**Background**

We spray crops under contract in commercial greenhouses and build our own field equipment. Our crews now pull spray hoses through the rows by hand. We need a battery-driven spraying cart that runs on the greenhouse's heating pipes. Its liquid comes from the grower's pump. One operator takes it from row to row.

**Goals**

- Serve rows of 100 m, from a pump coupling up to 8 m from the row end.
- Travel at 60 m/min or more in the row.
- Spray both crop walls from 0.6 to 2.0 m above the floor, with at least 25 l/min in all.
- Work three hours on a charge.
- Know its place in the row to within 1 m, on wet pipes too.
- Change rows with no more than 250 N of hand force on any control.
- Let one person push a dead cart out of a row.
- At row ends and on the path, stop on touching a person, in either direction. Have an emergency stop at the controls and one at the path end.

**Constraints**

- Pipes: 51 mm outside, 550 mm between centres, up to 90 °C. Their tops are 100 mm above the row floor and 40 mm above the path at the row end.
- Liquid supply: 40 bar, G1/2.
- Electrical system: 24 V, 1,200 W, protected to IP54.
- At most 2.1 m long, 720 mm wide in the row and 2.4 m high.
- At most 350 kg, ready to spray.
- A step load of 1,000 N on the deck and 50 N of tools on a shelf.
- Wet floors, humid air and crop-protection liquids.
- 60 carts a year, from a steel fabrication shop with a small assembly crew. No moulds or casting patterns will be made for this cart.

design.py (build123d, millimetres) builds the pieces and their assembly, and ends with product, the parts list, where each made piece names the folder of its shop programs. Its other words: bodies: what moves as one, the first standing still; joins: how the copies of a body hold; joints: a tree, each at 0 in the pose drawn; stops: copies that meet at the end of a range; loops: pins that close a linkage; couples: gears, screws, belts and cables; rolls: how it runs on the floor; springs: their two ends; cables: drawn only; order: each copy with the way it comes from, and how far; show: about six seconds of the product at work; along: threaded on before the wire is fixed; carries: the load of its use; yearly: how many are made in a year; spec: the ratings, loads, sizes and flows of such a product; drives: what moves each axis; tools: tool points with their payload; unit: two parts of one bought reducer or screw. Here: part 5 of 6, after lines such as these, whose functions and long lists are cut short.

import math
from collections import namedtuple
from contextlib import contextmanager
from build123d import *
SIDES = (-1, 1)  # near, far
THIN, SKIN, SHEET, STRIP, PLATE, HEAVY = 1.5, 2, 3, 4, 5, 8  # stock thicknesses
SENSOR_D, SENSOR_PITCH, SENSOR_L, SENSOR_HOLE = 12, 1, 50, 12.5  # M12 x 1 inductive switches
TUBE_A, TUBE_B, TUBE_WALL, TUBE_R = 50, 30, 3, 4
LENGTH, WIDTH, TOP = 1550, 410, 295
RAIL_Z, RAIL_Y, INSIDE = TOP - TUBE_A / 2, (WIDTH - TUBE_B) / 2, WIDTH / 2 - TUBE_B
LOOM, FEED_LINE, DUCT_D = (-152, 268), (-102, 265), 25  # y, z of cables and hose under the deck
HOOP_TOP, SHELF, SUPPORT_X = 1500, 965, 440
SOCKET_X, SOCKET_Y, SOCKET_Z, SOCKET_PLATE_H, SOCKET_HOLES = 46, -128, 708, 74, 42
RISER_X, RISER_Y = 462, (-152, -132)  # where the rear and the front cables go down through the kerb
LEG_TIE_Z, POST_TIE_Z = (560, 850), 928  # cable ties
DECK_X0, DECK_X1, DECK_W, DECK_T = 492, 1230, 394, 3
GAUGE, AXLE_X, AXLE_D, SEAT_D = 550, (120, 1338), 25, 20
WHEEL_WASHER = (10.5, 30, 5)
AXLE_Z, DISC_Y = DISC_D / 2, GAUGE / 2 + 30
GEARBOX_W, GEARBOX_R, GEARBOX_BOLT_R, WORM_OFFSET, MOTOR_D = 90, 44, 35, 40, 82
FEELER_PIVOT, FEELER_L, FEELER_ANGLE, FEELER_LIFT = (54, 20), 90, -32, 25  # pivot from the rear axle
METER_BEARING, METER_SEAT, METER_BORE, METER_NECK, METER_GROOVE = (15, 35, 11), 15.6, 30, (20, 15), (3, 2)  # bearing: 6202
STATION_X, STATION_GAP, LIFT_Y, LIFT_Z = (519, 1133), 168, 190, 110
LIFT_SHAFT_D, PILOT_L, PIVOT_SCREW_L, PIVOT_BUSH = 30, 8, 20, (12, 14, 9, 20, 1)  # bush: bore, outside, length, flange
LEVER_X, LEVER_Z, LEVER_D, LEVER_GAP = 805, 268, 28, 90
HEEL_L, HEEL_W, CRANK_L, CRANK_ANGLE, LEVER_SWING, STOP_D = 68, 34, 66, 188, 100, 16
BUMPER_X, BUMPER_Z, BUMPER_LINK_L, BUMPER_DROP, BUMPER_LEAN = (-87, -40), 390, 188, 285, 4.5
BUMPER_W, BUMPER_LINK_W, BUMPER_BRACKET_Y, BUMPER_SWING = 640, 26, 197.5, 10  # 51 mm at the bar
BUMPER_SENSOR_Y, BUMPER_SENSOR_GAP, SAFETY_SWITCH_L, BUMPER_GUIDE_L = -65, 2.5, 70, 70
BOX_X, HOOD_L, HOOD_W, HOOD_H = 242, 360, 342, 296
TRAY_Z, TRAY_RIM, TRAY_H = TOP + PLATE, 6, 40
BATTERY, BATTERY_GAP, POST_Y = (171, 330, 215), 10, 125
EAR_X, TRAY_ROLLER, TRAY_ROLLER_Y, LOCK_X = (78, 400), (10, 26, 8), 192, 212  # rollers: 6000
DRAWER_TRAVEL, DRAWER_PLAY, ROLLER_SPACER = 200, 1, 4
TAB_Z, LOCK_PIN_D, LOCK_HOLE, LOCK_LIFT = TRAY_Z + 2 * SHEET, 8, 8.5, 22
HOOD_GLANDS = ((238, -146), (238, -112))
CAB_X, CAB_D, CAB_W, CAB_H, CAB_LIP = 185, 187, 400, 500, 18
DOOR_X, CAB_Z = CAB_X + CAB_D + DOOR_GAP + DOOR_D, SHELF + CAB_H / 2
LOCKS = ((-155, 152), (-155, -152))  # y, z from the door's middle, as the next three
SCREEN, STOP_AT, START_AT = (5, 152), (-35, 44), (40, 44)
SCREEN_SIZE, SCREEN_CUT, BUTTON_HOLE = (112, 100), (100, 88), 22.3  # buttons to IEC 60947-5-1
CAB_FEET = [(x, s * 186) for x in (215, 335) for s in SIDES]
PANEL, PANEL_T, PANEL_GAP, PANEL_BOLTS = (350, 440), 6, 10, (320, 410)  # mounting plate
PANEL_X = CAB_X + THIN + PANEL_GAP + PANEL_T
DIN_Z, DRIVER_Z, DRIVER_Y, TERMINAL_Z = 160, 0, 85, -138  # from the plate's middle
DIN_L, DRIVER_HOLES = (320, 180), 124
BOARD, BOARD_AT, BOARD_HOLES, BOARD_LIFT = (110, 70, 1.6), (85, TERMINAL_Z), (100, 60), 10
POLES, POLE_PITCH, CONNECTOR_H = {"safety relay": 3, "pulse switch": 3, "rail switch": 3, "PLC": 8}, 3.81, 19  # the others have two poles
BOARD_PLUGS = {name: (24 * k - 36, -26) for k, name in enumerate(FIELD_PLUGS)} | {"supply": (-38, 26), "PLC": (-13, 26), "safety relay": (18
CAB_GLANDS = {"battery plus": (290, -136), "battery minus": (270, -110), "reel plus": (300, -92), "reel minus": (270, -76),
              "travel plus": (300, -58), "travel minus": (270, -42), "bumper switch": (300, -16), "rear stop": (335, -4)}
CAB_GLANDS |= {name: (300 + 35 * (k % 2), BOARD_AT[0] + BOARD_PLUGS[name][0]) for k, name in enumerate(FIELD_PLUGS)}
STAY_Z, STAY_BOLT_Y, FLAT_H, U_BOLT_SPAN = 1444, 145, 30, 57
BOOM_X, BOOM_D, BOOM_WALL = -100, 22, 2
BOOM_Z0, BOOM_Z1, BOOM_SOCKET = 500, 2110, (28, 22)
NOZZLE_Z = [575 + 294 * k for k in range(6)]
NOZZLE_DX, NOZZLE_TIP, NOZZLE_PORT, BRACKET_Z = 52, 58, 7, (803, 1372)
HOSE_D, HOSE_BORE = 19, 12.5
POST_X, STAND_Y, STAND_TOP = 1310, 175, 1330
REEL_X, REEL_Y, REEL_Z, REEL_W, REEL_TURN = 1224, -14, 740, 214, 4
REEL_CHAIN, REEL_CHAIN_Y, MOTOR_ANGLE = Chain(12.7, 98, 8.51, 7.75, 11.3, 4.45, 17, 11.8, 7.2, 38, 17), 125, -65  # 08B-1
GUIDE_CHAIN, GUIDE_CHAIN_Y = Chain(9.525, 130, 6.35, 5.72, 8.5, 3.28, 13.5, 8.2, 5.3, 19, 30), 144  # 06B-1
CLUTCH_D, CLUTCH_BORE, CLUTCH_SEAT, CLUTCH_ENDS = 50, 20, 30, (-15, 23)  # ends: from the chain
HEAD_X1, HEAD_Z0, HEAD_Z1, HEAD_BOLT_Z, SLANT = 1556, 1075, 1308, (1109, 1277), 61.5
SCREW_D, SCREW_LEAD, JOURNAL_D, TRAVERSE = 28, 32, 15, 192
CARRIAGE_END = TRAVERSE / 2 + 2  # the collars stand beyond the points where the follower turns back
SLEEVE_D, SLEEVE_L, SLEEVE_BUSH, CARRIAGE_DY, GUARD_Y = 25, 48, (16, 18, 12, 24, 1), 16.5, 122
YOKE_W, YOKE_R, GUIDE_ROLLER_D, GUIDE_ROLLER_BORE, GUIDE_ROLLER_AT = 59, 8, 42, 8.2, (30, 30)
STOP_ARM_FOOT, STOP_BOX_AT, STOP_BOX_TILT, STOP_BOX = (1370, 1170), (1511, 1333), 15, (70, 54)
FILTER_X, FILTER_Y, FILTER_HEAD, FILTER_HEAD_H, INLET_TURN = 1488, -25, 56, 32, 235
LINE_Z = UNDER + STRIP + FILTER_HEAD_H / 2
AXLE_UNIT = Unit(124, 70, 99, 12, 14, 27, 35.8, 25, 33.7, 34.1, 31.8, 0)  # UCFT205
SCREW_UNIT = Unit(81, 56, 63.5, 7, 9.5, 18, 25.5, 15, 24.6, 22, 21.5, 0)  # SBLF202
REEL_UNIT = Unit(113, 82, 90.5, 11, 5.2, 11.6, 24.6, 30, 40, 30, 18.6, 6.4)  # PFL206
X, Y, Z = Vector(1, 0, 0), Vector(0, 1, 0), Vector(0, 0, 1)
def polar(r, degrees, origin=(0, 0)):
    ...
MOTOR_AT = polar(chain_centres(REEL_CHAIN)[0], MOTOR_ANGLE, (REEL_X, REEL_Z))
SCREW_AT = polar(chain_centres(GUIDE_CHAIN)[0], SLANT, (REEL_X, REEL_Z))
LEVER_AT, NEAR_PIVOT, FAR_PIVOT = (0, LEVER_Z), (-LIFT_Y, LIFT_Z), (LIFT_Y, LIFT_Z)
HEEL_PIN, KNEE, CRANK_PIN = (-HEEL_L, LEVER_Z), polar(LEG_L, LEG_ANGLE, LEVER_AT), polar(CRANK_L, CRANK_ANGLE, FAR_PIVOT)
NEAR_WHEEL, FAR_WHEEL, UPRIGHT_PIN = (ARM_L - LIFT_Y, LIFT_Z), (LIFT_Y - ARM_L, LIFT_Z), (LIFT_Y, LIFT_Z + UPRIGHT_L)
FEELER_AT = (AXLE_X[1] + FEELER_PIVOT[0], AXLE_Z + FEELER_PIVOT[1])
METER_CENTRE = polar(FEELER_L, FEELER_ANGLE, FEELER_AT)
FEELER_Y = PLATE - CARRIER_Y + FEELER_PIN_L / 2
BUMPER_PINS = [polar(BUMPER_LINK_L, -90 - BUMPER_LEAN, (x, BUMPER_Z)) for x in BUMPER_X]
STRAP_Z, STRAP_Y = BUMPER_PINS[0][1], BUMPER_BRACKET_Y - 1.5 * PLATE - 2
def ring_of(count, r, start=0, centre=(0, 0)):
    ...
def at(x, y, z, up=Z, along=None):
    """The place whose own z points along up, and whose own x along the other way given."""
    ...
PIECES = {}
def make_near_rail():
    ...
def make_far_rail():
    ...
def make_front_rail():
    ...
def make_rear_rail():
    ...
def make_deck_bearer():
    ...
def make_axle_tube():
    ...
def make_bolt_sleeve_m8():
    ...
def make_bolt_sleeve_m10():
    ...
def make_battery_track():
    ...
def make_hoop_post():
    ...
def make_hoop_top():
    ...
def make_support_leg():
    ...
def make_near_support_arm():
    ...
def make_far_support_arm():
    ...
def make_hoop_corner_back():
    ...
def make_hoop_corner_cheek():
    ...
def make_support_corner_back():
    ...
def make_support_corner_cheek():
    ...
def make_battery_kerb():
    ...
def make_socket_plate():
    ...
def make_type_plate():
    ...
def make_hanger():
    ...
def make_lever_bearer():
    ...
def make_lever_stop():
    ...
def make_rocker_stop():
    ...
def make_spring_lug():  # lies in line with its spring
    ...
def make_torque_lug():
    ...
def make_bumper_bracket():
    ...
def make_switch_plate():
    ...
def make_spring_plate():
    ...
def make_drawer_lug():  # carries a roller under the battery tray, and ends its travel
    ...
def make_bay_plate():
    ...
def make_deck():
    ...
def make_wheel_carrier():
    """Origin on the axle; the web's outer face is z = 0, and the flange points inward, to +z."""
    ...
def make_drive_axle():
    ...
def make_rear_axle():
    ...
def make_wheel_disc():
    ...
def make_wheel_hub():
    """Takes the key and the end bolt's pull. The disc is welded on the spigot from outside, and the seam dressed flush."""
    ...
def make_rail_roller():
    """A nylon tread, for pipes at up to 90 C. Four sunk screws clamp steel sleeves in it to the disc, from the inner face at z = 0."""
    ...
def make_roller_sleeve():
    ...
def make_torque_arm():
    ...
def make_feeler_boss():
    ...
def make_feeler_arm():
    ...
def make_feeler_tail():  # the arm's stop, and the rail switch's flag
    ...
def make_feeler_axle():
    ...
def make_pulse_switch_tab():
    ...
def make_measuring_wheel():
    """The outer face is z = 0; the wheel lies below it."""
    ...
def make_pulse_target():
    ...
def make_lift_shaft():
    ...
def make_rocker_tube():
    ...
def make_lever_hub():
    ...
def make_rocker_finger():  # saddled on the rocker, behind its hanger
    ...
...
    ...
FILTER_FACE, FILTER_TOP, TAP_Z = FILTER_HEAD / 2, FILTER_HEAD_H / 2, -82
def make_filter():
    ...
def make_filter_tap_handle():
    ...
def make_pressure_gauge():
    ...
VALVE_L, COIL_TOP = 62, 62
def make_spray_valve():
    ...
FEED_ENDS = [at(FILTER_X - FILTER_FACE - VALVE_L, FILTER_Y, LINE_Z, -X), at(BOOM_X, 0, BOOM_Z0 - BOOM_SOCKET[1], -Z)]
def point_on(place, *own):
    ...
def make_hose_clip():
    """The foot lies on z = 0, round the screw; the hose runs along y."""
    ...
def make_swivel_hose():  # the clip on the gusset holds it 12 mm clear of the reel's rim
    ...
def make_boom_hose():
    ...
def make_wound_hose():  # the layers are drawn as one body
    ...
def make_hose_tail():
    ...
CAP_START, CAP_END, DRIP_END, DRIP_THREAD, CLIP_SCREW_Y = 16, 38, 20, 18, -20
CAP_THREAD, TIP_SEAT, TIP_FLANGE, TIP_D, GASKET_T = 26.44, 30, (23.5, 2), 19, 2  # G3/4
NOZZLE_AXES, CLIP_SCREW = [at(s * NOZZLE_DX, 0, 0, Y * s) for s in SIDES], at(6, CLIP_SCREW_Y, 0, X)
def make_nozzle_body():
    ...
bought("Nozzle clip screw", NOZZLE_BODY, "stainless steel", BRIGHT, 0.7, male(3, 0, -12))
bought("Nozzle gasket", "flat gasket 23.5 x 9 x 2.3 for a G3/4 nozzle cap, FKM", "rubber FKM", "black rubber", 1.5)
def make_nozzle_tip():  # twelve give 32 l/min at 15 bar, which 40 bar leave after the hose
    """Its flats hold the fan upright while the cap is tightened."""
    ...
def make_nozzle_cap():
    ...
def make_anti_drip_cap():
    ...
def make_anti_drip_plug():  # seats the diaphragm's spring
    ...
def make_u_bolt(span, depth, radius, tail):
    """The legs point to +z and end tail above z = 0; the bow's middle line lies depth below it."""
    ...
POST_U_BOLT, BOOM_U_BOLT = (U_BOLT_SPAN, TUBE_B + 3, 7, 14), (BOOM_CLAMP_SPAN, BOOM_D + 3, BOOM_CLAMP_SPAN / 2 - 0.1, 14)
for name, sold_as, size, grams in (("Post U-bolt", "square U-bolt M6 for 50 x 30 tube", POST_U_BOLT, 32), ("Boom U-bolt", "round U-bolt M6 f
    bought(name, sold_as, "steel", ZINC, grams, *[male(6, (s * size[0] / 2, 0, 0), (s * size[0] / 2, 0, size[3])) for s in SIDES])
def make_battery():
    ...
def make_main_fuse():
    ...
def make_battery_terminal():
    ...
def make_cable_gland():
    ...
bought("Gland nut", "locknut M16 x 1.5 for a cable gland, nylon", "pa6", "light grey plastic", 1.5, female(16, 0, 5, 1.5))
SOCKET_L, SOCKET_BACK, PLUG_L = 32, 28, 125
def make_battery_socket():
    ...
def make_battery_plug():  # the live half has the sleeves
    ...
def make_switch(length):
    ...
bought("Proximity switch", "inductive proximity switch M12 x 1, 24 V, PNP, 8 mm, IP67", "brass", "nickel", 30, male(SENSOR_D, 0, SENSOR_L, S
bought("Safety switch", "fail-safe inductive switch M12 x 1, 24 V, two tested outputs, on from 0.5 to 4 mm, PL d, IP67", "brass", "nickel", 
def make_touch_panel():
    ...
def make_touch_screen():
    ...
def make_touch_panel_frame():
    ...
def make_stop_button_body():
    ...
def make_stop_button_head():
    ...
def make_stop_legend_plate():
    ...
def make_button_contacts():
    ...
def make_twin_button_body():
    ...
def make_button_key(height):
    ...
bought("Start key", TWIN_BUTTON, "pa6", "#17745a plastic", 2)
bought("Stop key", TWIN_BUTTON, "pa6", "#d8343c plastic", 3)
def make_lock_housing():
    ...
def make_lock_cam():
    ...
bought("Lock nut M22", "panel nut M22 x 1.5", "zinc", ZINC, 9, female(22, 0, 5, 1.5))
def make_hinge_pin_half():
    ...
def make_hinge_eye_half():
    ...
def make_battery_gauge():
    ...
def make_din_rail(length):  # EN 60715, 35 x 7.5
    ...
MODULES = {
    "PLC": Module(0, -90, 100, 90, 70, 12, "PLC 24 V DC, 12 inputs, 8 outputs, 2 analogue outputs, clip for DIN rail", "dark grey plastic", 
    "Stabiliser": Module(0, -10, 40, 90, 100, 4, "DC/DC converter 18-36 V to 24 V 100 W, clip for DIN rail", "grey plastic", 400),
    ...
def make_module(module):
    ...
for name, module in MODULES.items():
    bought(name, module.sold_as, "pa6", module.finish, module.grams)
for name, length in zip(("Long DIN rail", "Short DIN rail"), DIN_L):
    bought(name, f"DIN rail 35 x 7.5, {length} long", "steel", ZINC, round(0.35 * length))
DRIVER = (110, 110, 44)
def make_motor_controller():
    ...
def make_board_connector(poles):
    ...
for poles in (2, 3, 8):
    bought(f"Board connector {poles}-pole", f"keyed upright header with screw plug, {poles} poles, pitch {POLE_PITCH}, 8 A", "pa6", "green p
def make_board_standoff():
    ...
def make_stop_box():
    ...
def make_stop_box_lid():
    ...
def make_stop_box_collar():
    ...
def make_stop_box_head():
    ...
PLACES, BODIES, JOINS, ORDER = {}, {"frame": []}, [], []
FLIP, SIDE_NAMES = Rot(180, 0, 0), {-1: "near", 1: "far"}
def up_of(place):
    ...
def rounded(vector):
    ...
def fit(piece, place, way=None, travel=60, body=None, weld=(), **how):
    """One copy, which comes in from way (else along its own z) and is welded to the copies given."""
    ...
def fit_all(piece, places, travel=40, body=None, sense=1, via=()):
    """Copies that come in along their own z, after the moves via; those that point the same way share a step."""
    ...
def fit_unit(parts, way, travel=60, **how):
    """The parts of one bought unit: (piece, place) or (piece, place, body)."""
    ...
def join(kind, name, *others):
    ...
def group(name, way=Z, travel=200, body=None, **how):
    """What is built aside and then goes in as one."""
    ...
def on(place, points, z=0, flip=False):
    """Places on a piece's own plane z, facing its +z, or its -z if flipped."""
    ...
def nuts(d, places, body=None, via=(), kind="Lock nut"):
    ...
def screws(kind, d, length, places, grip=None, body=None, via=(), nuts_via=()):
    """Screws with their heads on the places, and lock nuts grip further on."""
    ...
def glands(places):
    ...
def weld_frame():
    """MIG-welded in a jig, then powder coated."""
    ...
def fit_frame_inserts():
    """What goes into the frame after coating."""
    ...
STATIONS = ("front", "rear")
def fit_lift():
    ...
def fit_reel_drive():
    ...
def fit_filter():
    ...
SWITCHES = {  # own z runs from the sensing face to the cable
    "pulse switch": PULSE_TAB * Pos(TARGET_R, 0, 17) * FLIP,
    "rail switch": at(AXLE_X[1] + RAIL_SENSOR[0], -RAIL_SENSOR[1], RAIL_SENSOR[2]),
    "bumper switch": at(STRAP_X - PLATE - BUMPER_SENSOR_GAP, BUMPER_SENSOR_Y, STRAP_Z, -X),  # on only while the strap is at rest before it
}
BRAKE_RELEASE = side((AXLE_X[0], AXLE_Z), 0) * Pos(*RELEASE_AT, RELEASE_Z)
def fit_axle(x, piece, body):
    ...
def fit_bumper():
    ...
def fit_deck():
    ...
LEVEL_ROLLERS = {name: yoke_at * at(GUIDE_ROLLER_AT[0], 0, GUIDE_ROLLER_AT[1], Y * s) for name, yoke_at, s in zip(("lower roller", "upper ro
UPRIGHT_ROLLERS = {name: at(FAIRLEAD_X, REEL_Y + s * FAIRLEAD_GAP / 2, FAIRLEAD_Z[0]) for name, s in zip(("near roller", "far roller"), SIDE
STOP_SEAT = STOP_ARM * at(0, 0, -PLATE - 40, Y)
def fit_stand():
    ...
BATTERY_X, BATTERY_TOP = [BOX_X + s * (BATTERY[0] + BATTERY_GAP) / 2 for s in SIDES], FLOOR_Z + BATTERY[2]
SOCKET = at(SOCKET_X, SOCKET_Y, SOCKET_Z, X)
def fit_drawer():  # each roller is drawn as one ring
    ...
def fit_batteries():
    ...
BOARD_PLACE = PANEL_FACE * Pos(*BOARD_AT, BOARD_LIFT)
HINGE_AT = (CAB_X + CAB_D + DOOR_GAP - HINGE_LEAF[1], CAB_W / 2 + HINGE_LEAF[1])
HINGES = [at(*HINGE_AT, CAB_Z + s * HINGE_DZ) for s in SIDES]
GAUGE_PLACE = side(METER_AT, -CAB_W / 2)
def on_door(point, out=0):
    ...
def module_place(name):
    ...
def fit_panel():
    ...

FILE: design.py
def fit_door():
    with group("door", path=[[0, 0, 18], [0, 16, 0], [150, 0, 0]], body="door"):
        fit_unit([("Cabinet door", at(DOOR_X, 0, CAB_Z, -X, -Y)), *[("Hinge eye half", place) for place in HINGES]], X)
        panel = join("glue", *fit_unit([("Touch panel", on_door(SCREEN)), ("Touch screen", on_door(SCREEN))], X))  # bonded by the panel's maker
        join("clamp", fit("Touch panel frame", on_door(SCREEN), -X), panel)
        fit("Stop legend plate", on_door(STOP_AT))
        fit_unit([("Stop button body", on_door(STOP_AT, 1)), ("Stop button head", on_door(STOP_AT, 1))], X)
        fit_unit([("Twin button body", on_door(START_AT)), ("Start key", on_door(START_AT) * Pos(0, 12)), ("Stop key", on_door(START_AT) * Pos(0, -12))], X)
        fit("Stop button contacts", on_door(STOP_AT, -THIN) * FLIP)
        fit("Twin button contacts", on_door(START_AT, -THIN) * FLIP)
        fit_all("Lock housing", [on_door(point) for point in LOCKS])
        fit_all("Lock nut M22", [on_door(point, -THIN) * FLIP for point in LOCKS])
        for point, name in zip(LOCKS, ("upper lock", "lower lock")):
            fit("Lock cam", on_door(point), -X, body=name)


def post_clamps(z):
    """A U-bolt round each hoop post, through a strip on its inner face."""
    places = [at(TUBE_A / 2, s * INSIDE, z, Y * -s) for s in SIDES]
    fit_all("Post U-bolt", places, 60, sense=-1)
    nuts(6, [leg for place in places for leg in on(place, ring_of(2, U_BOLT_SPAN / 2), STRIP)], via=[[0, 0, -40]])


def fit_cabinet():
    with group("cabinet", X, 400):
        fit_unit([("Cabinet shell", at(CAB_X, 0, SHELF)), ("Door seal", at(CAB_X + CAB_D, 0, CAB_Z, X)), *[("Hinge pin half", place) for place in HINGES]], X)
        glands(on(Pos(), CAB_GLANDS.values(), SHELF, True))
    for s in SIDES:
        screws("Button screw", 6, 16, on(Pos(), [(x, y) for x, y in CAB_FEET if y * s > 0], SHELF + THIN), via=[[0, -s * 40, 40], [250, 0, 0]])
        fit("Cabinet stay", at(TUBE_A / 2, s * INSIDE, STAY_Z, Y * -s), -X, 220)
    post_clamps(STAY_Z)
    screws("Hex bolt", 6, 16, [at(CAB_X - STRIP, s * STAY_BOLT_Y, STAY_Z, -X) for s in SIDES], STRIP + THIN, nuts_via=[[0, 0, -40], [250, 0, 0]])
    fit_panel()
    fit_door()


def fit_boom():
    for z in BRACKET_Z:
        fit("Boom bracket", at(BOOM_X + BOOM_D / 2, 0, z, X), -X, 100)
        post_clamps(z)
    with group("boom", -X):
        tube = fit("Boom tube", at(BOOM_X, 0, BOOM_Z0))
        fit("Boom cap", at(BOOM_X, 0, BOOM_Z1), weld=[tube])  # TIG
        fit("Boom socket", at(BOOM_X, 0, BOOM_Z0, -Z), weld=[tube])
        for z in NOZZLE_Z:
            place = Pos(BOOM_X, 0, z)
            join("clamp", fit_unit([("Nozzle body", place), ("Nozzle clip screw", place * CLIP_SCREW)], Z, BOOM_Z1 + 30 - z)[0], tube)
            for axis in NOZZLE_AXES:
                for piece, out in (("Nozzle gasket", TIP_SEAT), ("Nozzle tip", TIP_SEAT + GASKET_T), ("Nozzle cap", 0)):
                    fit(piece, place * axis * Pos(0, 0, out))
                back = place * axis * Pos(0, 0, -DRIP_END) * FLIP
                join("press", *fit_unit([("Anti-drip plug", back), ("Anti-drip cap", back)], up_of(back)))
        fit("Hose end", FEED_ENDS[1])
    clamps = [at(BOOM_X + BOOM_D / 2, 0, z, X) for z in BRACKET_Z]
    fit_all("Boom U-bolt", clamps, 60, sense=-1)
    nuts(6, [leg for place in clamps for leg in on(place, ring_of(2, BOOM_CLAMP_SPAN / 2), STRIP)], via=[[0, 0, -40]])
    join("crimp", fit("Boom hose", Pos(), in_place="threaded"), "Hose end-1", "Hose end-2")


weld_frame()
fit_frame_inserts()
fit_lift()
fit_filter()
fit_bumper()
fit_axle(AXLE_X[0], "Drive axle", "drive axle")
fit_axle(AXLE_X[1], "Rear axle", "rear axle")
fit_reel_drive()
fit_deck()
fit_stand()
fit_drawer()
fit_batteries()
fit_cabinet()
fit_boom()


# ---------------------------------------------------------------- cables

CABLES, CORES = [], ("plus", "minus")
SIGNAL_Z = {name: 896 + 7 * k for k, name in enumerate(("brake", "bumper switch", "valve", "pulse switch", "rail switch", "rear stop"))}
LOOP_TIES = {"battery": (172, SOCKET_Y - 14, 854), "reel": (350, -104, 852), "travel": (350, -76, 852)}
RED, DARK, ORANGE, SIGNAL = "#a3202c rubber", "black rubber", "#d9581f rubber", "#7c8083 rubber"


def cable(d, finish, *corners, moves=None, first=0):
    """A cable along a polyline with bends of 3.3 d; so many of its first corners lie on the body that moves."""
    points = [Vector(c) for c in corners]
    ways = [(b - a).normalized() for a, b in zip(points, points[1:])]
    through = [(0, points[0], ways[0])]
    for k, (before, after) in enumerate(zip(ways, ways[1:]), 1):
        tangent = 3.3 * d * math.tan(math.radians(before.get_angle(after)) / 2)
        through += [(k, points[k] - before * tangent, before), (k, points[k] + after * tangent, after)]
    through.append((len(ways), points[-1], ways[-1]))
    CABLES.append({"d": d, "finish": finish, "through": [[moves if k < first else "frame", rounded(p), rounded(way)] for k, p, way in through]})


def plug(name):
    """A plug on the interface board."""
    return point_on(BOARD_PLACE, *BOARD_PLUGS[name], BOARD[2] + CONNECTOR_H)


def pole(name, y, s, depth=16):
    """A terminal on the upper (s = 1) or lower face of a module or, without a name, of a motor controller."""
    z = module_place(name).position.Z + s * MODULES[name].height / 2 if name else CAB_Z + DRIVER_Z + s * DRIVER[1] / 2
    return Vector(PANEL_X + depth, y, z)


def into_cabinet(name, z):
    """From z under the cabinet, up through a gland, to the board, the terminals or the safety relay."""
    x, y = CAB_GLANDS[name]
    if name in BOARD_PLUGS:
        return [(x, y, z), (x, y, plug(name).Z), plug(name)]
    end = pole("Terminal row" if name.endswith(CORES) else "Safety relay", y, -1, 12)
    return [(x, y, z), (x, y, SHELF + 46), (end.X, y, SHELF + 46), end]


def riser(name, dx, y, z):
    """From z under the deck, up behind the near support leg, to the cabinet; each motor's two cores hang in a tied drip loop."""
    x, (motor, _, core) = RISER_X + dx, name.partition(" ")
    if core not in CORES:
        return [(x, y, z), (x, y, SIGNAL_Z[name]), *into_cabinet(name, SIGNAL_Z[name])]
    low = Vector(LOOP_TIES[motor]) + Y * 4.5 * SIDES[CORES.index(core)]
    return [(x, y, z), (x, y, 902), (x - 48, y + 15, 902), low + X * 20, low - X * 20, *into_cabinet(name, 880)]


def loom(name, dy, dz):
    """Forward from the rear bay through the hangers and bearers."""
    y, z = LOOM[0] + dy, LOOM[1] + dz
    return [(DECK_X1 + 14, y, z), *riser(name, dz, y, z)]


def lay_battery_cables():
    z = BATTERY_TOP + 8
    cable(8, DARK, (BATTERY_X[0] + 25, POST_Y, z), (BATTERY_X[1] - 25, POST_Y, z), moves="battery drawer", first=2)
    for finish, (start, root), back, (x, y), s, core in zip((RED, DARK), zip(BATTERY_X, (34, 25)), (222, 262), HOOD_GLANDS, SIDES, CORES):
        lane, low, name = SOCKET_Y + s * 4.5, Vector(LOOP_TIES["battery"]) + Y * s * 4.5, f"battery {core}"
        slack = [(start, root - POST_Y, z), (start, 100, z), (back, 100, z), (back, 50, z + 12), (back, -40, z + 12), (x, y, z + 12)]  # lets the hood draw right off
        cable(8, finish, *slack, (x, y, 655), (x - 14, (y + lane) / 2, 688), (x - 48, lane, SOCKET_Z), (SOCKET_X + PLUG_L - 6, lane, SOCKET_Z), moves="battery drawer", first=10)
        cable(8, finish, (SOCKET_X - SOCKET_BACK, lane, SOCKET_Z), (-12, lane, SOCKET_Z), (-12, lane - 34, POST_TIE_Z), (66, lane - 34, POST_TIE_Z),
              (104, lane - 26, 876), low - X * 20, low + X * 20, (235, lane, 870), *into_cabinet(name, 912))


def lay_field_cables():
    def tail(name, length=0):
        return point_on(SWITCHES[name], 0, 0, (SAFETY_SWITCH_L if name == "bumper switch" else SENSOR_L) + length)

    front, can_z = RISER_Y[1], AXLE_Z + WORM_OFFSET
    box = Vector(AXLE_X[0] + MOTOR_PLUG[0] + 25, 0, can_z + MOTOR_PLUG[1])
    for s, core in zip(SIDES, CORES):
        start = box + Y * 4 * s
        cable(6, ORANGE, start, start + X * 40, (RISER_X - 5, -50, 225 + 3.5 * s), *riser(f"travel {core}", -5, front + 3.5 * s, 225 + 3.5 * s))
    brake = Vector(AXLE_X[0] + BRAKE_END - 20, 0, can_z + MOTOR_D / 2 + 2)
    cable(6, DARK, brake, brake + Z * 30, (RISER_X + 6, 0, brake.Z + 30), *riser("brake", 6, front + 4, brake.Z + 30))
    bend, y = tail("bumper switch", 20), front + 7  # beyond the reach of the drawer's keels
    cable(4.5, DARK, tail("bumper switch"), bend, (bend.X, y, 233), (30, y, 233), (56, y, 258), (200, y, 258), (330, front + 40, 238), (RISER_X + 26, front + 40, 238), (RISER_X + 26, front + 10, 238), *riser("bumper switch", 6, front - 3, 238))
    box = Vector(MOTOR_AT[0] - MOTOR_PLUG[0], MOTOR_FACE_Y - GEARBOX_W / 2 - 20, MOTOR_AT[1] - WORM_OFFSET + MOTOR_PLUG[1])
    for s, core in zip(SIDES, CORES):
        start = box - X * 4 * s
        cable(5.5, ORANGE, start, start - Y * 40, (start.X, -105, LOOM[1] - 7), *loom(f"reel {core}", 3 * s, -7))
    solenoid = Vector(FILTER_X - FILTER_FACE - VALVE_L / 2 - 18, FILTER_Y, LINE_Z + COIL_TOP - 20)
    cable(6, DARK, solenoid, solenoid - X * 40, (1345, -120, 285), *loom("valve", 7.5, 0.5))
    cable(4.5, DARK, tail("rail switch"), tail("rail switch", 25), *loom("rail switch", -2.6, 6))
    bend = tail("pulse switch", 38)
    cable(4.5, DARK, tail("pulse switch"), bend, bend + Z * 65, (1455, -130, 190), (1400, -105, 210), (AXLE_X[1], -125, 210), (AXLE_X[1], -135, LOOM[1] + 6), *loom("pulse switch", 2.6, 6), moves="feeler", first=2)
    low, high = POST_WAYS
    cable(5, SIGNAL, *[point_on(STOP_SEAT, -STOP_BOX[0] / 2 - out, 0, 14) for out in (14, 42)], (1412, -150, 1325), (1400, -135, high), (POST_X, -135, high), (POST_X, -STAND_Y - 9, high),
          (POST_X, -STAND_Y - 9, low), (POST_X, -128, low), (POST_X - 42, -128, low - 10), *loom("rear stop", -7.5, 0.5))


def wire_cabinet():
    def jumper(d, finish, a, b, z):
        """Between two terminals, along the free lane at z."""
        cable(d, finish, *([a, b] if a.Y == b.Y else [a, (a.X, a.Y, z), (b.X, b.Y, z), b]))

    def drop(d, finish, a, b, depth):
        """From the upper rail, down in front of the controllers, to a terminal or a header."""
        x, half = PANEL_X + depth, DRIVER[1] / 2
        end = [(x, plug(b).Y, plug(b).Z), plug(b)] if isinstance(b, str) else [b + Z * 14, b]
        cable(d, finish, a, a - Z * 14, (x, a.Y, CAB_Z + half), (x, end[-1].Y, CAB_Z - half), *end)

    top, upper, lower, relay = CAB_Z + DIN_Z + 68, CAB_Z + 86, CAB_Z - 84, module_place("Safety relay").position.Y
    drop(7, RED, pole("Contactor", 112, -1, 34), pole("Terminal row", -138, 1, 20), 62)
    jumper(7, RED, pole("Contactor", 112, 1), pole("Fuse block", 54, 1), top)
    for fuse_y, s, minus_y, motor in ((45, -1, -112, "reel"), (63, 1, -104, "travel")):
        jumper(5, RED, pole("Fuse block", fuse_y, -1), pole(None, s * 112, 1), upper)
        jumper(5, DARK, pole("Terminal row", minus_y, 1, 8), pole(None, s * 112, -1, 8), lower)
        for dy, depth, core in zip((-8, 8), (24, 16), CORES):
            jumper(5, ORANGE, pole("Terminal row", CAB_GLANDS[f"{motor} {core}"][1], 1, depth), pole(None, s * 84 + dy, -1, depth), lower)
        jumper(3, SIGNAL, pole("Safety relay", relay + s * 6, 1, 32), pole(None, s * 50, -1, 32), lower)
        jumper(4, SIGNAL, pole("PLC", -70 + s * 10, -1, 8), pole(None, s * 80, 1, 8), upper)
    drop(3, RED, pole("Fuse block", 27, -1, 30), pole("Terminal row", -128, 1, 22), 55)
    drop(3, DARK, pole("Stabiliser", -22, -1, 34), pole("Terminal row", -120, 1, 22), 51)
    jumper(3, RED, pole("Fuse block", 27, 1), pole("Stabiliser", 2, 1), top)
    jumper(4, SIGNAL, pole("Stabiliser", -20, 1), pole("PLC", -50, 1), top)
    drop(5, SIGNAL, pole("Stabiliser", 2, -1, 50), "supply", 70)
    drop(6, SIGNAL, pole("PLC", -48, -1, 36), "PLC", 77)
    drop(5, SIGNAL, pole("Contactor", 132, -1, 48), "contactor", 70)
    drop(3, SIGNAL, pole("Contactor", 92, -1, 36), pole("Safety relay", relay + 6, 1, 46), 55)
    drop(3, SIGNAL, pole("PLC", -58, -1, 40), pole("Safety relay", relay - 6, 1, 46), 68)
    feed, header = pole("Safety relay", relay + 6, 1, 60), plug("safety relay")
    cable(4, SIGNAL, feed, feed + Z * 34, (feed.X, header.Y, feed.Z + 34), (feed.X, header.Y, header.Z), header)
    gauge, end = point_on(GAUGE_PLACE, -10, 6, -40), pole("Terminal row", -123, -1, 22)
    cable(3.5, SIGNAL, gauge, (gauge.X, end.Y, gauge.Z), (end.X, end.Y, gauge.Z), end)

    # The door's cables hang in a loop beside the hinges.
    screen, stop, start = point_on(on_door(SCREEN), 30, -SCREEN_CUT[1] / 2, -26), *[point_on(on_door(p), 0, -19, -32) for p in (STOP_AT, START_AT)]
    for a, z, y, end in ((screen, screen.Z - 22, 172, pole("PLC", -120, 1, 36)), (start, start.Z - 22, 164, pole("PLC", -90, 1, 28)), (stop, stop.Z - 32, 156, pole("Safety relay", relay - 6, 1, 60))):
        back = [(290, y, top), (end.X, y - 40, top), (end.X, end.Y, top)] if end.Z > CAB_Z else [(290, y, end.Z + 26), (290, end.Y + 20, end.Z + 26), end + Z * 26]
        cable(5, SIGNAL, a, (a.X, a.Y, z), (a.X, y, z), (a.X, y, SHELF + 60), (290, y, SHELF + 60), *back, end, moves="door", first=3)


def lay_supply_hose():  # it is one length with the wound hose, and goes on to the pump's coupling; drawn as a cable
    """The hose's free end, from the top of the pack through the fairlead to the floor."""
    def station(body, point, slope):
        c, s = polar(1, slope)
        return [body, rounded((point[0], REEL_Y, point[1])), rounded((c, 0, s))]

    roller = LEVEL_ROLLERS["lower roller"].position
    CABLES.append({"d": HOSE_D, "finish": DARK, "through": [
        station("frame", (REEL_X - 60, REEL_Z + PACK_R + 10), 14), station("frame", (1391, 1062), -12), station("carriage", polar((GUIDE_ROLLER_D + HOSE_D) / 2 + 0.5, 52, (roller.X, roller.Z)), -38),
        station("frame", (1824, 761), -50), station("frame", (2032, 500), -52), station("frame", (2600, HOSE_D / 2), 0)]})


lay_battery_cables()
lay_field_cables()
wire_cabinet()
lay_supply_hose()
fit_all("Loop tie", [at(*point, X) for point in LOOP_TIES.values()], 10)


def copies(name, piece):
    return [place * piece for place in PLACES[name]]


if __name__ == "__main__":
    assembly = Compound(children=[
        *copies("Near rail", make_near_rail()),  # Near rail
        *copies("Far rail", make_far_rail()),  # Far rail
        *copies("Front rail", make_front_rail()),  # Front rail
        *copies("Rear rail", make_rear_rail()),  # Rear rail
        *copies("Deck bearer", make_deck_bearer()),  # Deck bearer
        *copies("Axle tube", make_axle_tube()),  # Axle tube
        *copies("Bolt sleeve M8", make_bolt_sleeve_m8()),  # Bolt sleeve M8
        *copies("Bolt sleeve M10", make_bolt_sleeve_m10()),  # Bolt sleeve M10
        *copies("Battery track", make_battery_track()),  # Battery track
        *copies("Hoop post", make_hoop_post()),  # Hoop post
        *copies("Hoop top", make_hoop_top()),  # Hoop top
        *copies("Support leg", make_support_leg()),  # Support leg
        *copies("Near support arm", make_near_support_arm()),  # Near support arm
        *copies("Far support arm", make_far_support_arm()),  # Far support arm
        *copies("Hoop corner back", make_hoop_corner_back()),  # Hoop corner back
        *copies("Hoop corner cheek", make_hoop_corner_cheek()),  # Hoop corner cheek
        *copies("Support corner back", make_support_corner_back()),  # Support corner back
        *copies("Support corner cheek", make_support_corner_cheek()),  # Support corner cheek
        *copies("Battery kerb", make_battery_kerb()),  # Battery kerb
        *copies("Socket plate", make_socket_plate()),  # Socket plate
        *copies("Type plate", make_type_plate()),  # Type plate
        *copies("Hanger", make_hanger()),  # Hanger
        *copies("Lever bearer", make_lever_bearer()),  # Lever bearer
        *copies("Lever stop", make_lever_stop()),  # Lever stop
        *copies("Rocker stop", make_rocker_stop()),  # Rocker stop
        *copies("Spring lug", make_spring_lug()),  # Spring lug
        *copies("Torque lug", make_torque_lug()),  # Torque lug
        *copies("Bumper bracket", make_bumper_bracket()),  # Bumper bracket
        *copies("Switch plate", make_switch_plate()),  # Switch plate
        *copies("Spring plate", make_spring_plate()),  # Spring plate
        *copies("Drawer lug", make_drawer_lug()),  # Drawer lug
        *copies("Bay plate", make_bay_plate()),  # Bay plate
        *copies("Deck", make_deck()),  # Deck
        *copies("Wheel carrier", make_wheel_carrier()),  # Wheel carrier
        *copies("Drive axle", make_drive_axle()),  # Drive axle
        *copies("Rear axle", make_rear_axle()),  # Rear axle
        *copies("Wheel disc", make_wheel_disc()),  # Wheel disc
        *copies("Wheel hub", make_wheel_hub()),  # Wheel hub
        *copies("Roller sleeve", make_roller_sleeve()),  # Roller sleeve
        *copies("Rail roller", make_rail_roller()),  # Rail roller
        *copies("Torque arm", make_torque_arm()),  # Torque arm
        *copies("Feeler boss", make_feeler_boss()),  # Feeler boss
        *copies("Feeler arm", make_feeler_arm()),  # Feeler arm
        *copies("Feeler tail", make_feeler_tail()),  # Feeler tail
        *copies("Feeler axle", make_feeler_axle()),  # Feeler axle
        *copies("Pulse switch tab", make_pulse_switch_tab()),  # Pulse switch tab
        *copies("Measuring wheel", make_measuring_wheel()),  # Measuring wheel
        *copies("Pulse target", make_pulse_target()),  # Pulse target
        *copies("Lift shaft", make_lift_shaft()),  # Lift shaft
        *copies("Rocker tube", make_rocker_tube()),  # Rocker tube
        *copies("Lever hub", make_lever_hub()),  # Lever hub
        *copies("Lift crank", make_lift_crank()),  # Lift crank
        *copies("Lever crank", make_lever_crank()),  # Lever crank
        *copies("Rocker finger", make_rocker_finger()),  # Rocker finger
        *copies("Bell crank", make_bell_crank()),  # Bell crank
        *copies("Cross link", make_cross_link()),  # Cross link
        *copies("Spring pin", make_spring_pin()),  # Spring pin
        *copies("Lever link", make_lever_link()),  # Lever link
        *copies("Lever heel", make_lever_heel()),  # Lever heel

        *copies("Lever leg", make_lever_leg()),  # Lever leg
        *copies("Lever handle", make_lever_handle()),  # Lever handle
        *copies("Lever gusset", make_lever_gusset()),  # Lever gusset
        *copies("Bumper bar", make_bumper_bar()),  # Bumper bar
        *copies("Bumper arm", make_bumper_arm()),  # Bumper arm
        *copies("Bumper link", make_bumper_link()),  # Bumper link
        *copies("Bumper strap", make_bumper_strap()),  # Bumper strap
        *copies("Battery tray", make_battery_tray()),  # Battery tray
        *copies("Tray ear", make_tray_ear()),  # Tray ear
        *copies("Tray lock tab", make_tray_lock_tab()),  # Tray lock tab
        *copies("Tray pull", make_tray_pull()),  # Tray pull
        *copies("Tray keel", make_tray_keel()),  # Tray keel
        *copies("Tray back", make_tray_back()),  # Tray back
        *copies("Battery stud", make_battery_stud()),  # Battery stud
        *copies("Battery clamp", make_battery_clamp()),  # Battery clamp
        *copies("Battery hood", make_battery_hood()),  # Battery hood
        *copies("Hood end", make_hood_end()),  # Hood end
        *copies("Cabinet shell", make_cabinet_shell()),  # Cabinet shell
        *copies("Cabinet door", make_cabinet_door()),  # Cabinet door
        *copies("Door seal", make_door_seal()),  # Door seal
        *copies("Mounting plate", make_mounting_plate()),  # Mounting plate
        *copies("Interface board", make_interface_board()),  # Interface board
        *copies("Cabinet stay", make_cabinet_stay()),  # Cabinet stay
        *copies("Boom bracket", make_boom_bracket()),  # Boom bracket
        *copies("Boom tube", make_boom_tube()),  # Boom tube
        *copies("Boom cap", make_boom_cap()),  # Boom cap
        *copies("Boom socket", make_boom_socket()),  # Boom socket
        *copies("Near gusset", make_near_gusset()),  # Near gusset
        *copies("Far gusset", make_far_gusset()),  # Far gusset
        *copies("Reel post", make_reel_post()),  # Reel post
        *copies("Stand top", make_stand_top()),  # Stand top
        *copies("Stand tie", make_stand_tie()),  # Stand tie
        *copies("Bearing lug", make_bearing_lug()),  # Bearing lug
        *copies("Top tray", make_top_tray()),  # Top tray
        *copies("Reel flange", make_reel_flange()),  # Reel flange
        *copies("Reel rim", make_reel_rim()),  # Reel rim
        *copies("Hub disc", make_hub_disc()),  # Hub disc
        *copies("Hub boss", make_hub_boss()),  # Hub boss
        *copies("Reel drum", make_reel_drum()),  # Reel drum
        *copies("Drum lug", make_drum_lug()),  # Drum lug
        *copies("Tie rod", make_tie_rod()),  # Tie rod
        *copies("Reel shaft", make_reel_shaft()),  # Reel shaft
        *copies("Chain cover", make_chain_cover()),  # Chain cover
        *copies("Front chain cover", make_front_chain_cover()),  # Front chain cover
        *copies("Rear cover wall", make_rear_cover_wall()),  # Rear cover wall
        *copies("Front cover wall", make_front_cover_wall()),  # Front cover wall
        *copies("Motor bracket", make_motor_bracket()),  # Motor bracket
        *copies("Near head plate", make_near_head_plate()),  # Near head plate
        *copies("Far head plate", make_far_head_plate()),  # Far head plate
        *copies("Head roof", make_head_roof()),  # Head roof
        *copies("Adjuster strip", make_adjuster_strip()),  # Adjuster strip
        *copies("Guide rod", make_guide_rod()),  # Guide rod
        *copies("Chain guard", make_chain_guard()),  # Chain guard
        *copies("Carriage plate", make_carriage_plate()),  # Carriage plate
        *copies("Carriage sleeve", make_carriage_sleeve()),  # Carriage sleeve
        *copies("Fairlead web", make_fairlead_web()),  # Fairlead web
        *copies("Fairlead cap", make_fairlead_cap()),  # Fairlead cap
        *copies("Upper yoke", make_upper_yoke()),  # Upper yoke
        *copies("Lower yoke", make_lower_yoke()),  # Lower yoke
        *copies("Fairlead post", make_fairlead_post()),  # Fairlead post
        *copies("Roller pin", make_roller_pin()),  # Roller pin
        *copies("Upright roller", make_upright_roller()),  # Upright roller
        *copies("Level roller", make_level_roller()),  # Level roller
        *copies("Stop arm", make_stop_arm()),  # Stop arm
        *copies("Washer M8", make_ring(8.4, 16, WASHER_T)),  # Washer M8
        *copies("Roller washer", make_ring(6.4, 18, WASHER_T)),  # Roller washer
        *copies("Sensor nut", make_thin_nut(SENSOR_D, 18, 6)),  # Sensor nut
        *copies("Clinch nut", make_clinch_nut()),  # Clinch nut
        *copies("Tray roller", make_ring(*TRAY_ROLLER)),  # Tray roller
        *copies("Wheel bearing inner", make_ring(METER_BEARING[0], 21.4, METER_BEARING[2])),  # Wheel bearing inner
        *copies("Wheel bearing outer", make_ring(21.5, *METER_BEARING[1:])),  # Wheel bearing outer
        *copies("Wheel washer", make_ring(*WHEEL_WASHER)),  # Wheel washer
        *copies("Bearing washer", make_ring(8.4, 21, 2)),  # Bearing washer
        *copies("Shim ring", make_ring(10.1, 16, 1)),  # Shim ring
        *copies("Roller spacer", make_ring(10.1, 16, ROLLER_SPACER)),  # Roller spacer
        *copies("Drawer pin", make_drawer_pin()),  # Drawer pin
        *copies("Plate spacer", make_ring(6.4, 12, PANEL_GAP)),  # Plate spacer
        *copies("Pivot bush", make_bush(*PIVOT_BUSH)),  # Pivot bush
        *copies("Sleeve bush", make_bush(*SLEEVE_BUSH)),  # Sleeve bush
        *copies("Rivet nut", make_rivet_nut()),  # Rivet nut
        *copies("Target pin", make_target_pin()),  # Target pin
        *copies("Bore circlip", make_bore_circlip()),  # Bore circlip
        *copies("Rod collar", make_rod_collar()),  # Rod collar
        *copies("Axle bearing housing", make_unit_housing(AXLE_UNIT)),  # Axle bearing housing
        *copies("Axle bearing ring", make_unit_ring(AXLE_UNIT)),  # Axle bearing ring
        *copies("Screw bearing housing", make_unit_housing(SCREW_UNIT)),  # Screw bearing housing
        *copies("Screw bearing ring", make_unit_ring(SCREW_UNIT)),  # Screw bearing ring
        *copies("Reel bearing housing", make_unit_housing(REEL_UNIT)),  # Reel bearing housing
        *copies("Reel bearing ring", make_unit_ring(REEL_UNIT)),  # Reel bearing ring
        *copies("Travel gearbox", make_travel_gearbox()),  # Travel gearbox
        *copies("Travel motor", make_travel_motor()),  # Travel motor
        *copies("Travel brake", make_travel_brake()),  # Travel brake
        *copies("Brake release", make_brake_release()),  # Brake release
        *copies("Travel output", make_travel_output()),  # Travel output
        *copies("Reel gearbox", make_reel_gearbox()),  # Reel gearbox
        *copies("Reel motor", make_reel_motor()),  # Reel motor
        *copies("Reel motor shaft", make_reel_motor_shaft()),  # Reel motor shaft
        *copies("Reel sprocket", make_sprocket(SPROCKETS["Reel sprocket"])),  # Reel sprocket
        *copies("Slip clutch", make_slip_clutch()),  # Slip clutch
        *copies("Motor sprocket", make_motor_sprocket()),  # Motor sprocket
        *copies("Guide drive sprocket", make_sprocket(SPROCKETS["Guide drive sprocket"])),  # Guide drive sprocket
        *copies("Screw sprocket", make_sprocket(SPROCKETS["Screw sprocket"])),  # Screw sprocket
        *copies("Reel chain", make_chain(REEL_CHAIN, MOTOR_ANGLE)),  # Reel chain
        *copies("Guide chain", make_chain(GUIDE_CHAIN, SLANT)),  # Guide chain
        *copies("Reversing screw", make_reversing_screw()),  # Reversing screw
        *copies("Follower nut", make_follower_nut()),  # Follower nut
        *copies("Lift wheel", make_lift_wheel()),  # Lift wheel
        *copies("Lift spring", make_lift_spring()),  # Lift spring
        *copies("Bumper spring", make_bumper_spring()),  # Bumper spring
        *copies("Bearer grommet", make_grommet(*GROMMETS["Bearer grommet"])),  # Bearer grommet
        *copies("Plate grommet", make_grommet(*GROMMETS["Plate grommet"])),  # Plate grommet
        *copies("Post grommet", make_grommet(*GROMMETS["Post grommet"])),  # Post grommet
        *copies("Kerb grommet", make_kerb_grommet()),  # Kerb grommet
        *copies("Drum grommet", make_drum_grommet()),  # Drum grommet
        *copies("Leg cable tie", make_cable_tie(*CABLE_TIES["Leg cable tie"])),  # Leg cable tie
        *copies("Post cable tie", make_cable_tie(*CABLE_TIES["Post cable tie"])),  # Post cable tie
        *copies("Loop tie", make_loop_tie()),  # Loop tie
        *copies("Bar plug", make_bar_plug()),  # Bar plug
        *copies("Bumper buffer", make_bumper_buffer()),  # Bumper buffer
        *copies("Handle plug", make_handle_plug()),  # Handle plug
        *copies("Hose end", make_hose_end()),  # Hose end
        *copies("Drum hose end", make_drum_hose_end()),  # Drum hose end
        *copies("Hose elbow", make_hose_elbow()),  # Hose elbow
        *copies("Swivel spindle", make_swivel_spindle()),  # Swivel spindle
        *copies("Swivel body", make_swivel_body()),  # Swivel body
        *copies("Filter", make_filter()),  # Filter
        *copies("Filter tap handle", make_filter_tap_handle()),  # Filter tap handle
        *copies("Pressure gauge", make_pressure_gauge()),  # Pressure gauge
        *copies("Spray valve", make_spray_valve()),  # Spray valve
        *copies("Swivel hose", make_swivel_hose()),  # Swivel hose
        *copies("Hose clip", make_hose_clip()),  # Hose clip
        *copies("Boom hose", make_boom_hose()),  # Boom hose
        *copies("Wound hose", make_wound_hose()),  # Wound hose
        *copies("Hose tail", make_hose_tail()),  # Hose tail
        *copies("Nozzle body", make_nozzle_body()),  # Nozzle body
        *copies("Nozzle tip", make_nozzle_tip()),  # Nozzle tip
        *copies("Nozzle cap", make_nozzle_cap()),  # Nozzle cap
        *copies("Nozzle gasket", make_ring(NOZZLE_PORT + 2, TIP_FLANGE[0], GASKET_T + 0.3)),  # Nozzle gasket
        *copies("Nozzle clip screw", make_button_screw(3, 12)),  # Nozzle clip screw
        *copies("Anti-drip plug", make_anti_drip_plug()),  # Anti-drip plug
        *copies("Anti-drip cap", make_anti_drip_cap()),  # Anti-drip cap
        *copies("Post U-bolt", make_u_bolt(*POST_U_BOLT)),  # Post U-bolt
        *copies("Boom U-bolt", make_u_bolt(*BOOM_U_BOLT)),  # Boom U-bolt
        *copies("Battery", make_battery()),  # Battery
        *copies("Main fuse", make_main_fuse()),  # Main fuse
        *copies("Battery terminal", make_battery_terminal()),  # Battery terminal
        *copies("Cable gland", make_cable_gland()),  # Cable gland
        *copies("Gland nut", make_thin_nut(16, 22, 5)),  # Gland nut
        *copies("Battery socket", make_battery_socket()),  # Battery socket
        *copies("Battery plug", make_battery_plug()),  # Battery plug
        *copies("Proximity switch", make_switch(SENSOR_L)),  # Proximity switch
        *copies("Safety switch", make_switch(SAFETY_SWITCH_L)),  # Safety switch
        *copies("Touch panel", make_touch_panel()),  # Touch panel
        *copies("Touch screen", make_touch_screen()),  # Touch screen
        *copies("Touch panel frame", make_touch_panel_frame()),  # Touch panel frame
        *copies("Stop button body", make_stop_button_body()),  # Stop button body
        *copies("Stop button head", make_stop_button_head()),  # Stop button head
        *copies("Stop legend plate", make_stop_legend_plate()),  # Stop legend plate
        *copies("Stop button contacts", make_button_contacts()),  # Stop button contacts
        *copies("Twin button contacts", make_button_contacts()),  # Twin button contacts
        *copies("Twin button body", make_twin_button_body()),  # Twin button body
        *copies("Start key", make_button_key(3)),  # Start key
        *copies("Stop key", make_button_key(8)),  # Stop key
        *copies("Lock housing", make_lock_housing()),  # Lock housing
        *copies("Lock cam", make_lock_cam()),  # Lock cam
        *copies("Lock nut M22", make_thin_nut(22, 27, 5)),  # Lock nut M22
        *copies("Hinge pin half", make_hinge_pin_half()),  # Hinge pin half
        *copies("Hinge eye half", make_hinge_eye_half()),  # Hinge eye half
        *copies("Battery gauge", make_battery_gauge()),  # Battery gauge
        *copies("PLC", make_module(MODULES["PLC"])),  # PLC
        *copies("Stabiliser", make_module(MODULES["Stabiliser"])),  # Stabiliser
        *copies("Fuse block", make_module(MODULES["Fuse block"])),  # Fuse block
        *copies("Contactor", make_module(MODULES["Contactor"])),  # Contactor
        *copies("Terminal row", make_module(MODULES["Terminal row"])),  # Terminal row
        *copies("Safety relay", make_module(MODULES["Safety relay"])),  # Safety relay
        *copies("Long DIN rail", make_din_rail(DIN_L[0])),  # Long DIN rail
        *copies("Short DIN rail", make_din_rail(DIN_L[1])),  # Short DIN rail
        *copies("Motor controller", make_motor_controller()),  # Motor controller
        *copies("Board connector 2-pole", make_board_connector(2)),  # Board connector 2-pole
        *copies("Board connector 3-pole", make_board_connector(3)),  # Board connector 3-pole
        *copies("Board connector 8-pole", make_board_connector(8)),  # Board connector 8-pole
        *copies("Board standoff", make_board_standoff()),  # Board standoff
        *copies("Stop box", make_stop_box()),  # Stop box
        *copies("Stop box lid", make_stop_box_lid()),  # Stop box lid
        *copies("Stop box collar", make_stop_box_collar()),  # Stop box collar
        *copies("Stop box head", make_stop_box_head()),  # Stop box head
        *copies("Hex bolt M10x25", make_hex_bolt(10, 25)),  # Hex bolt M10x25
        *copies("Shoulder screw 12x20", make_shoulder_screw(12, 20)),  # Shoulder screw 12x20
        *copies("Shoulder screw 12x80", make_shoulder_screw(12, 80)),  # Shoulder screw 12x80
        *copies("Hex bolt M10x20", make_hex_bolt(10, 20)),  # Hex bolt M10x20
        *copies("Lock nut M10", make_lock_nut(10)),  # Lock nut M10
        *copies("Shoulder screw 12x50", make_shoulder_screw(12, 50)),  # Shoulder screw 12x50
        *copies("Shoulder screw 12x70", make_shoulder_screw(12, 70)),  # Shoulder screw 12x70
        *copies("Cap screw M5x12", make_cap_screw(5, 12)),  # Cap screw M5x12
        *copies("Shoulder screw 8x12", make_shoulder_screw(8, 12)),  # Shoulder screw 8x12
        *copies("Lock nut M6", make_lock_nut(6)),  # Lock nut M6
        *copies("Shoulder screw 8x70", make_shoulder_screw(8, 70)),  # Shoulder screw 8x70
        *copies("Jam nut M6", make_jam_nut(6)),  # Jam nut M6
        *copies("Key 8x7x70", make_key(AXLE_D, 70)),  # Key 8x7x70
        *copies("Set screw M6x6", make_set_screw(6, 6)),  # Set screw M6x6
        *copies("Hex bolt M6x16", make_hex_bolt(6, 16)),  # Hex bolt M6x16
        *copies("Hex bolt M10x35", make_hex_bolt(10, 35)),  # Hex bolt M10x35
        *copies("Hex bolt M10x40", make_hex_bolt(10, 40)),  # Hex bolt M10x40
        *copies("Key 6x6x56", make_key(SEAT_D, 56)),  # Key 6x6x56
        *copies("Key 6x6x32", make_key(CLUTCH_BORE, 32)),  # Key 6x6x32
        *copies("Cap screw M6x70", make_cap_screw(6, 70)),  # Cap screw M6x70
        *copies("Hex bolt M8x20", make_hex_bolt(8, 20)),  # Hex bolt M8x20
        *copies("Shoulder screw 12x120", make_shoulder_screw(12, 120)),  # Shoulder screw 12x120
        *copies("Shoulder screw 12x40", make_shoulder_screw(12, 40)),  # Shoulder screw 12x40
        *copies("Key 8x7x20", make_key(AXLE_D, 20)),  # Key 8x7x20
        *copies("Hex bolt M8x25", make_hex_bolt(8, 25)),  # Hex bolt M8x25
        *copies("Lock nut M8", make_lock_nut(8)),  # Lock nut M8
        *copies("Set screw M6x8", make_set_screw(6, 8)),  # Set screw M6x8
        *copies("Button screw M6x16", make_button_screw(6, 16)),  # Button screw M6x16
        *copies("Cap screw M8x20", make_cap_screw(8, 20)),  # Cap screw M8x20
        *copies("Button screw M8x20", make_button_screw(8, 20)),  # Button screw M8x20
        *copies("Cap screw M10x25", make_cap_screw(10, 25)),  # Cap screw M10x25
        *copies("Shoulder screw 8x60", make_shoulder_screw(8, 60)),  # Shoulder screw 8x60
        *copies("Hex bolt M6x25", make_hex_bolt(6, 25)),  # Hex bolt M6x25
        *copies("Key 5x5x14", make_key(JOURNAL_D, 14)),  # Key 5x5x14
        *copies("Cap screw M6x25", make_cap_screw(6, 25)),  # Cap screw M6x25
        *copies("Cap screw M4x16", make_cap_screw(4, 16)),  # Cap screw M4x16
        *copies("Hex bolt M6x20", make_hex_bolt(6, 20)),  # Hex bolt M6x20
        *copies("Hex bolt M8x65", make_hex_bolt(8, 65)),  # Hex bolt M8x65
        *copies("Button screw M8x65", make_button_screw(8, 65)),  # Button screw M8x65
        *copies("Button screw M6x10", make_button_screw(6, 10)),  # Button screw M6x10
        *copies("Button screw M6x8", make_button_screw(6, 8)),  # Button screw M6x8
        *copies("Hex bolt M10x30", make_hex_bolt(10, 30)),  # Hex bolt M10x30
        *copies("Lock nut M4", make_lock_nut(4)),  # Lock nut M4
        *copies("Hex bolt M6x30", make_hex_bolt(6, 30)),  # Hex bolt M6x30
        *copies("Cap screw M4x8", make_cap_screw(4, 8)),  # Cap screw M4x8
        *copies("Cap screw M4x10", make_cap_screw(4, 10)),  # Cap screw M4x10
        *copies("Button screw M3x6", make_button_screw(3, 6)),  # Button screw M3x6
        *copies("Button screw M3x10", make_button_screw(3, 10)),  # Button screw M3x10
        *copies("Lock nut M3", make_lock_nut(3)),  # Lock nut M3
    ])


def hinge(name, on_body, place, axis, **more):
    return {"name": name, "type": "hinge", "on": on_body, "moves": name, "at": list(place), "axis": list(axis), **more}


def slide(name, on_body, place, axis, **more):
    return hinge(name, on_body, place, axis, **more) | {"type": "slide"}


def in_side_view(point, y=0):
    return (point[0], y, point[1])


product = {
    "name": "Greenhouse pipe-rail spraying cart",
    "yearly": 60,
    "pieces": PIECES,
    "bodies": BODIES,
    "joins": JOINS,

    "joints": [
        hinge("drive axle", "frame", (AXLE_X[0], 0, AXLE_Z), Y),
        hinge("brake release", "frame", BRAKE_RELEASE.position, -Y, range=[0, 90], holds_by=["Brake release-1", "Travel brake-1"]),
        hinge("rear axle", "frame", (AXLE_X[1], 0, AXLE_Z), Y),
        hinge("reel", "frame", (REEL_X, 0, REEL_Z), Y),
        hinge("reel motor", "frame", in_side_view(MOTOR_AT, MOTOR_FACE_Y), Y),
        hinge("reversing screw", "frame", in_side_view(SCREW_AT), Y),
        slide("carriage", "frame", in_side_view(SCREW_AT, REEL_Y), Y, range=[-CARRIAGE_END, CARRIAGE_END]),
        *[hinge(name, "carriage", place.position, up_of(place)) for name, place in (LEVEL_ROLLERS | UPRIGHT_ROLLERS).items()],
        hinge("lever", "frame", (LEVER_X, *LEVER_AT), X, range=[0, LEVER_SWING], holds_by="hand"),  # the springs hold it at 0, and the cart's weight at the far stop
        hinge("lift shaft", "frame", (LEVER_X, *FAR_PIVOT), X),
        *[joint for x, name in zip(STATION_X, STATIONS) for joint in (
            hinge(f"{name} lever link", "lever", (LEVER_X, *HEEL_PIN), X),
            hinge(f"{name} rocker", "frame", (x, *NEAR_PIVOT), X),
            hinge(f"{name} cross link", "lift shaft", (x, *UPRIGHT_PIN), X),
            hinge(f"{name} near wheel", f"{name} rocker", (x, *NEAR_WHEEL), X),
            hinge(f"{name} far wheel", "lift shaft", (x, *FAR_WHEEL), X),
        )],
        hinge("feeler", "frame", in_side_view(FEELER_AT, FEELER_Y), -Y, range=[0, FEELER_LIFT], holds_by="load"),  # the pipe lifts it
        hinge("measuring wheel", "feeler", in_side_view(METER_CENTRE, -GAUGE / 2), Y),
        hinge("bumper", "frame", (BUMPER_X[1], 0, BUMPER_Z), -Y, range=[0, BUMPER_SWING]),
        hinge("bumper strap", "bumper", in_side_view(BUMPER_PINS[1]), Y),
        *[hinge(f"{name} bumper link", "frame", (BUMPER_X[0], s * BUMPER_BRACKET_Y, BUMPER_Z), Y) for s, name in zip(SIDES, ("near", "far"))],
        slide("battery drawer", "frame", (BOX_X, 0, TRAY_Z), -Y, range=[0, DRAWER_TRAVEL], after={"drawer pin": LOCK_LIFT, "battery plug": SOCKET_L}),
        slide("drawer pin", "battery drawer", (LOCK_X, RAIL_Y, TOP), Z, range=[0, LOCK_LIFT], comes_out=True),
        slide("battery plug", "frame", SOCKET.position, X, range=[0, SOCKET_L], comes_out=True),
        hinge("door", "frame", (*HINGE_AT, CAB_Z), Z, range=[0, 200], after={"upper lock": 90, "lower lock": 90}),
        *[hinge(name, "door", on_door(point).position, X, range=[0, 90]) for point, name in zip(LOCKS, ("upper lock", "lower lock"))],
    ],
    "loops": [
        *[{"between": [f"{name} lever link", "lift shaft"], "at": (LEVER_X, *CRANK_PIN), "axis": X} for name in STATIONS],
        *[{"between": [f"{name} cross link", f"{name} rocker"], "at": (x, *NEAR_WHEEL), "axis": X} for x, name in zip(STATION_X, STATIONS)],
        *[{"between": [f"{name} bumper link", "bumper strap"], "at": in_side_view(BUMPER_PINS[0], s * STRAP_Y), "axis": Y} for s, name in zip(SIDES, ("near", "far"))],
    ],
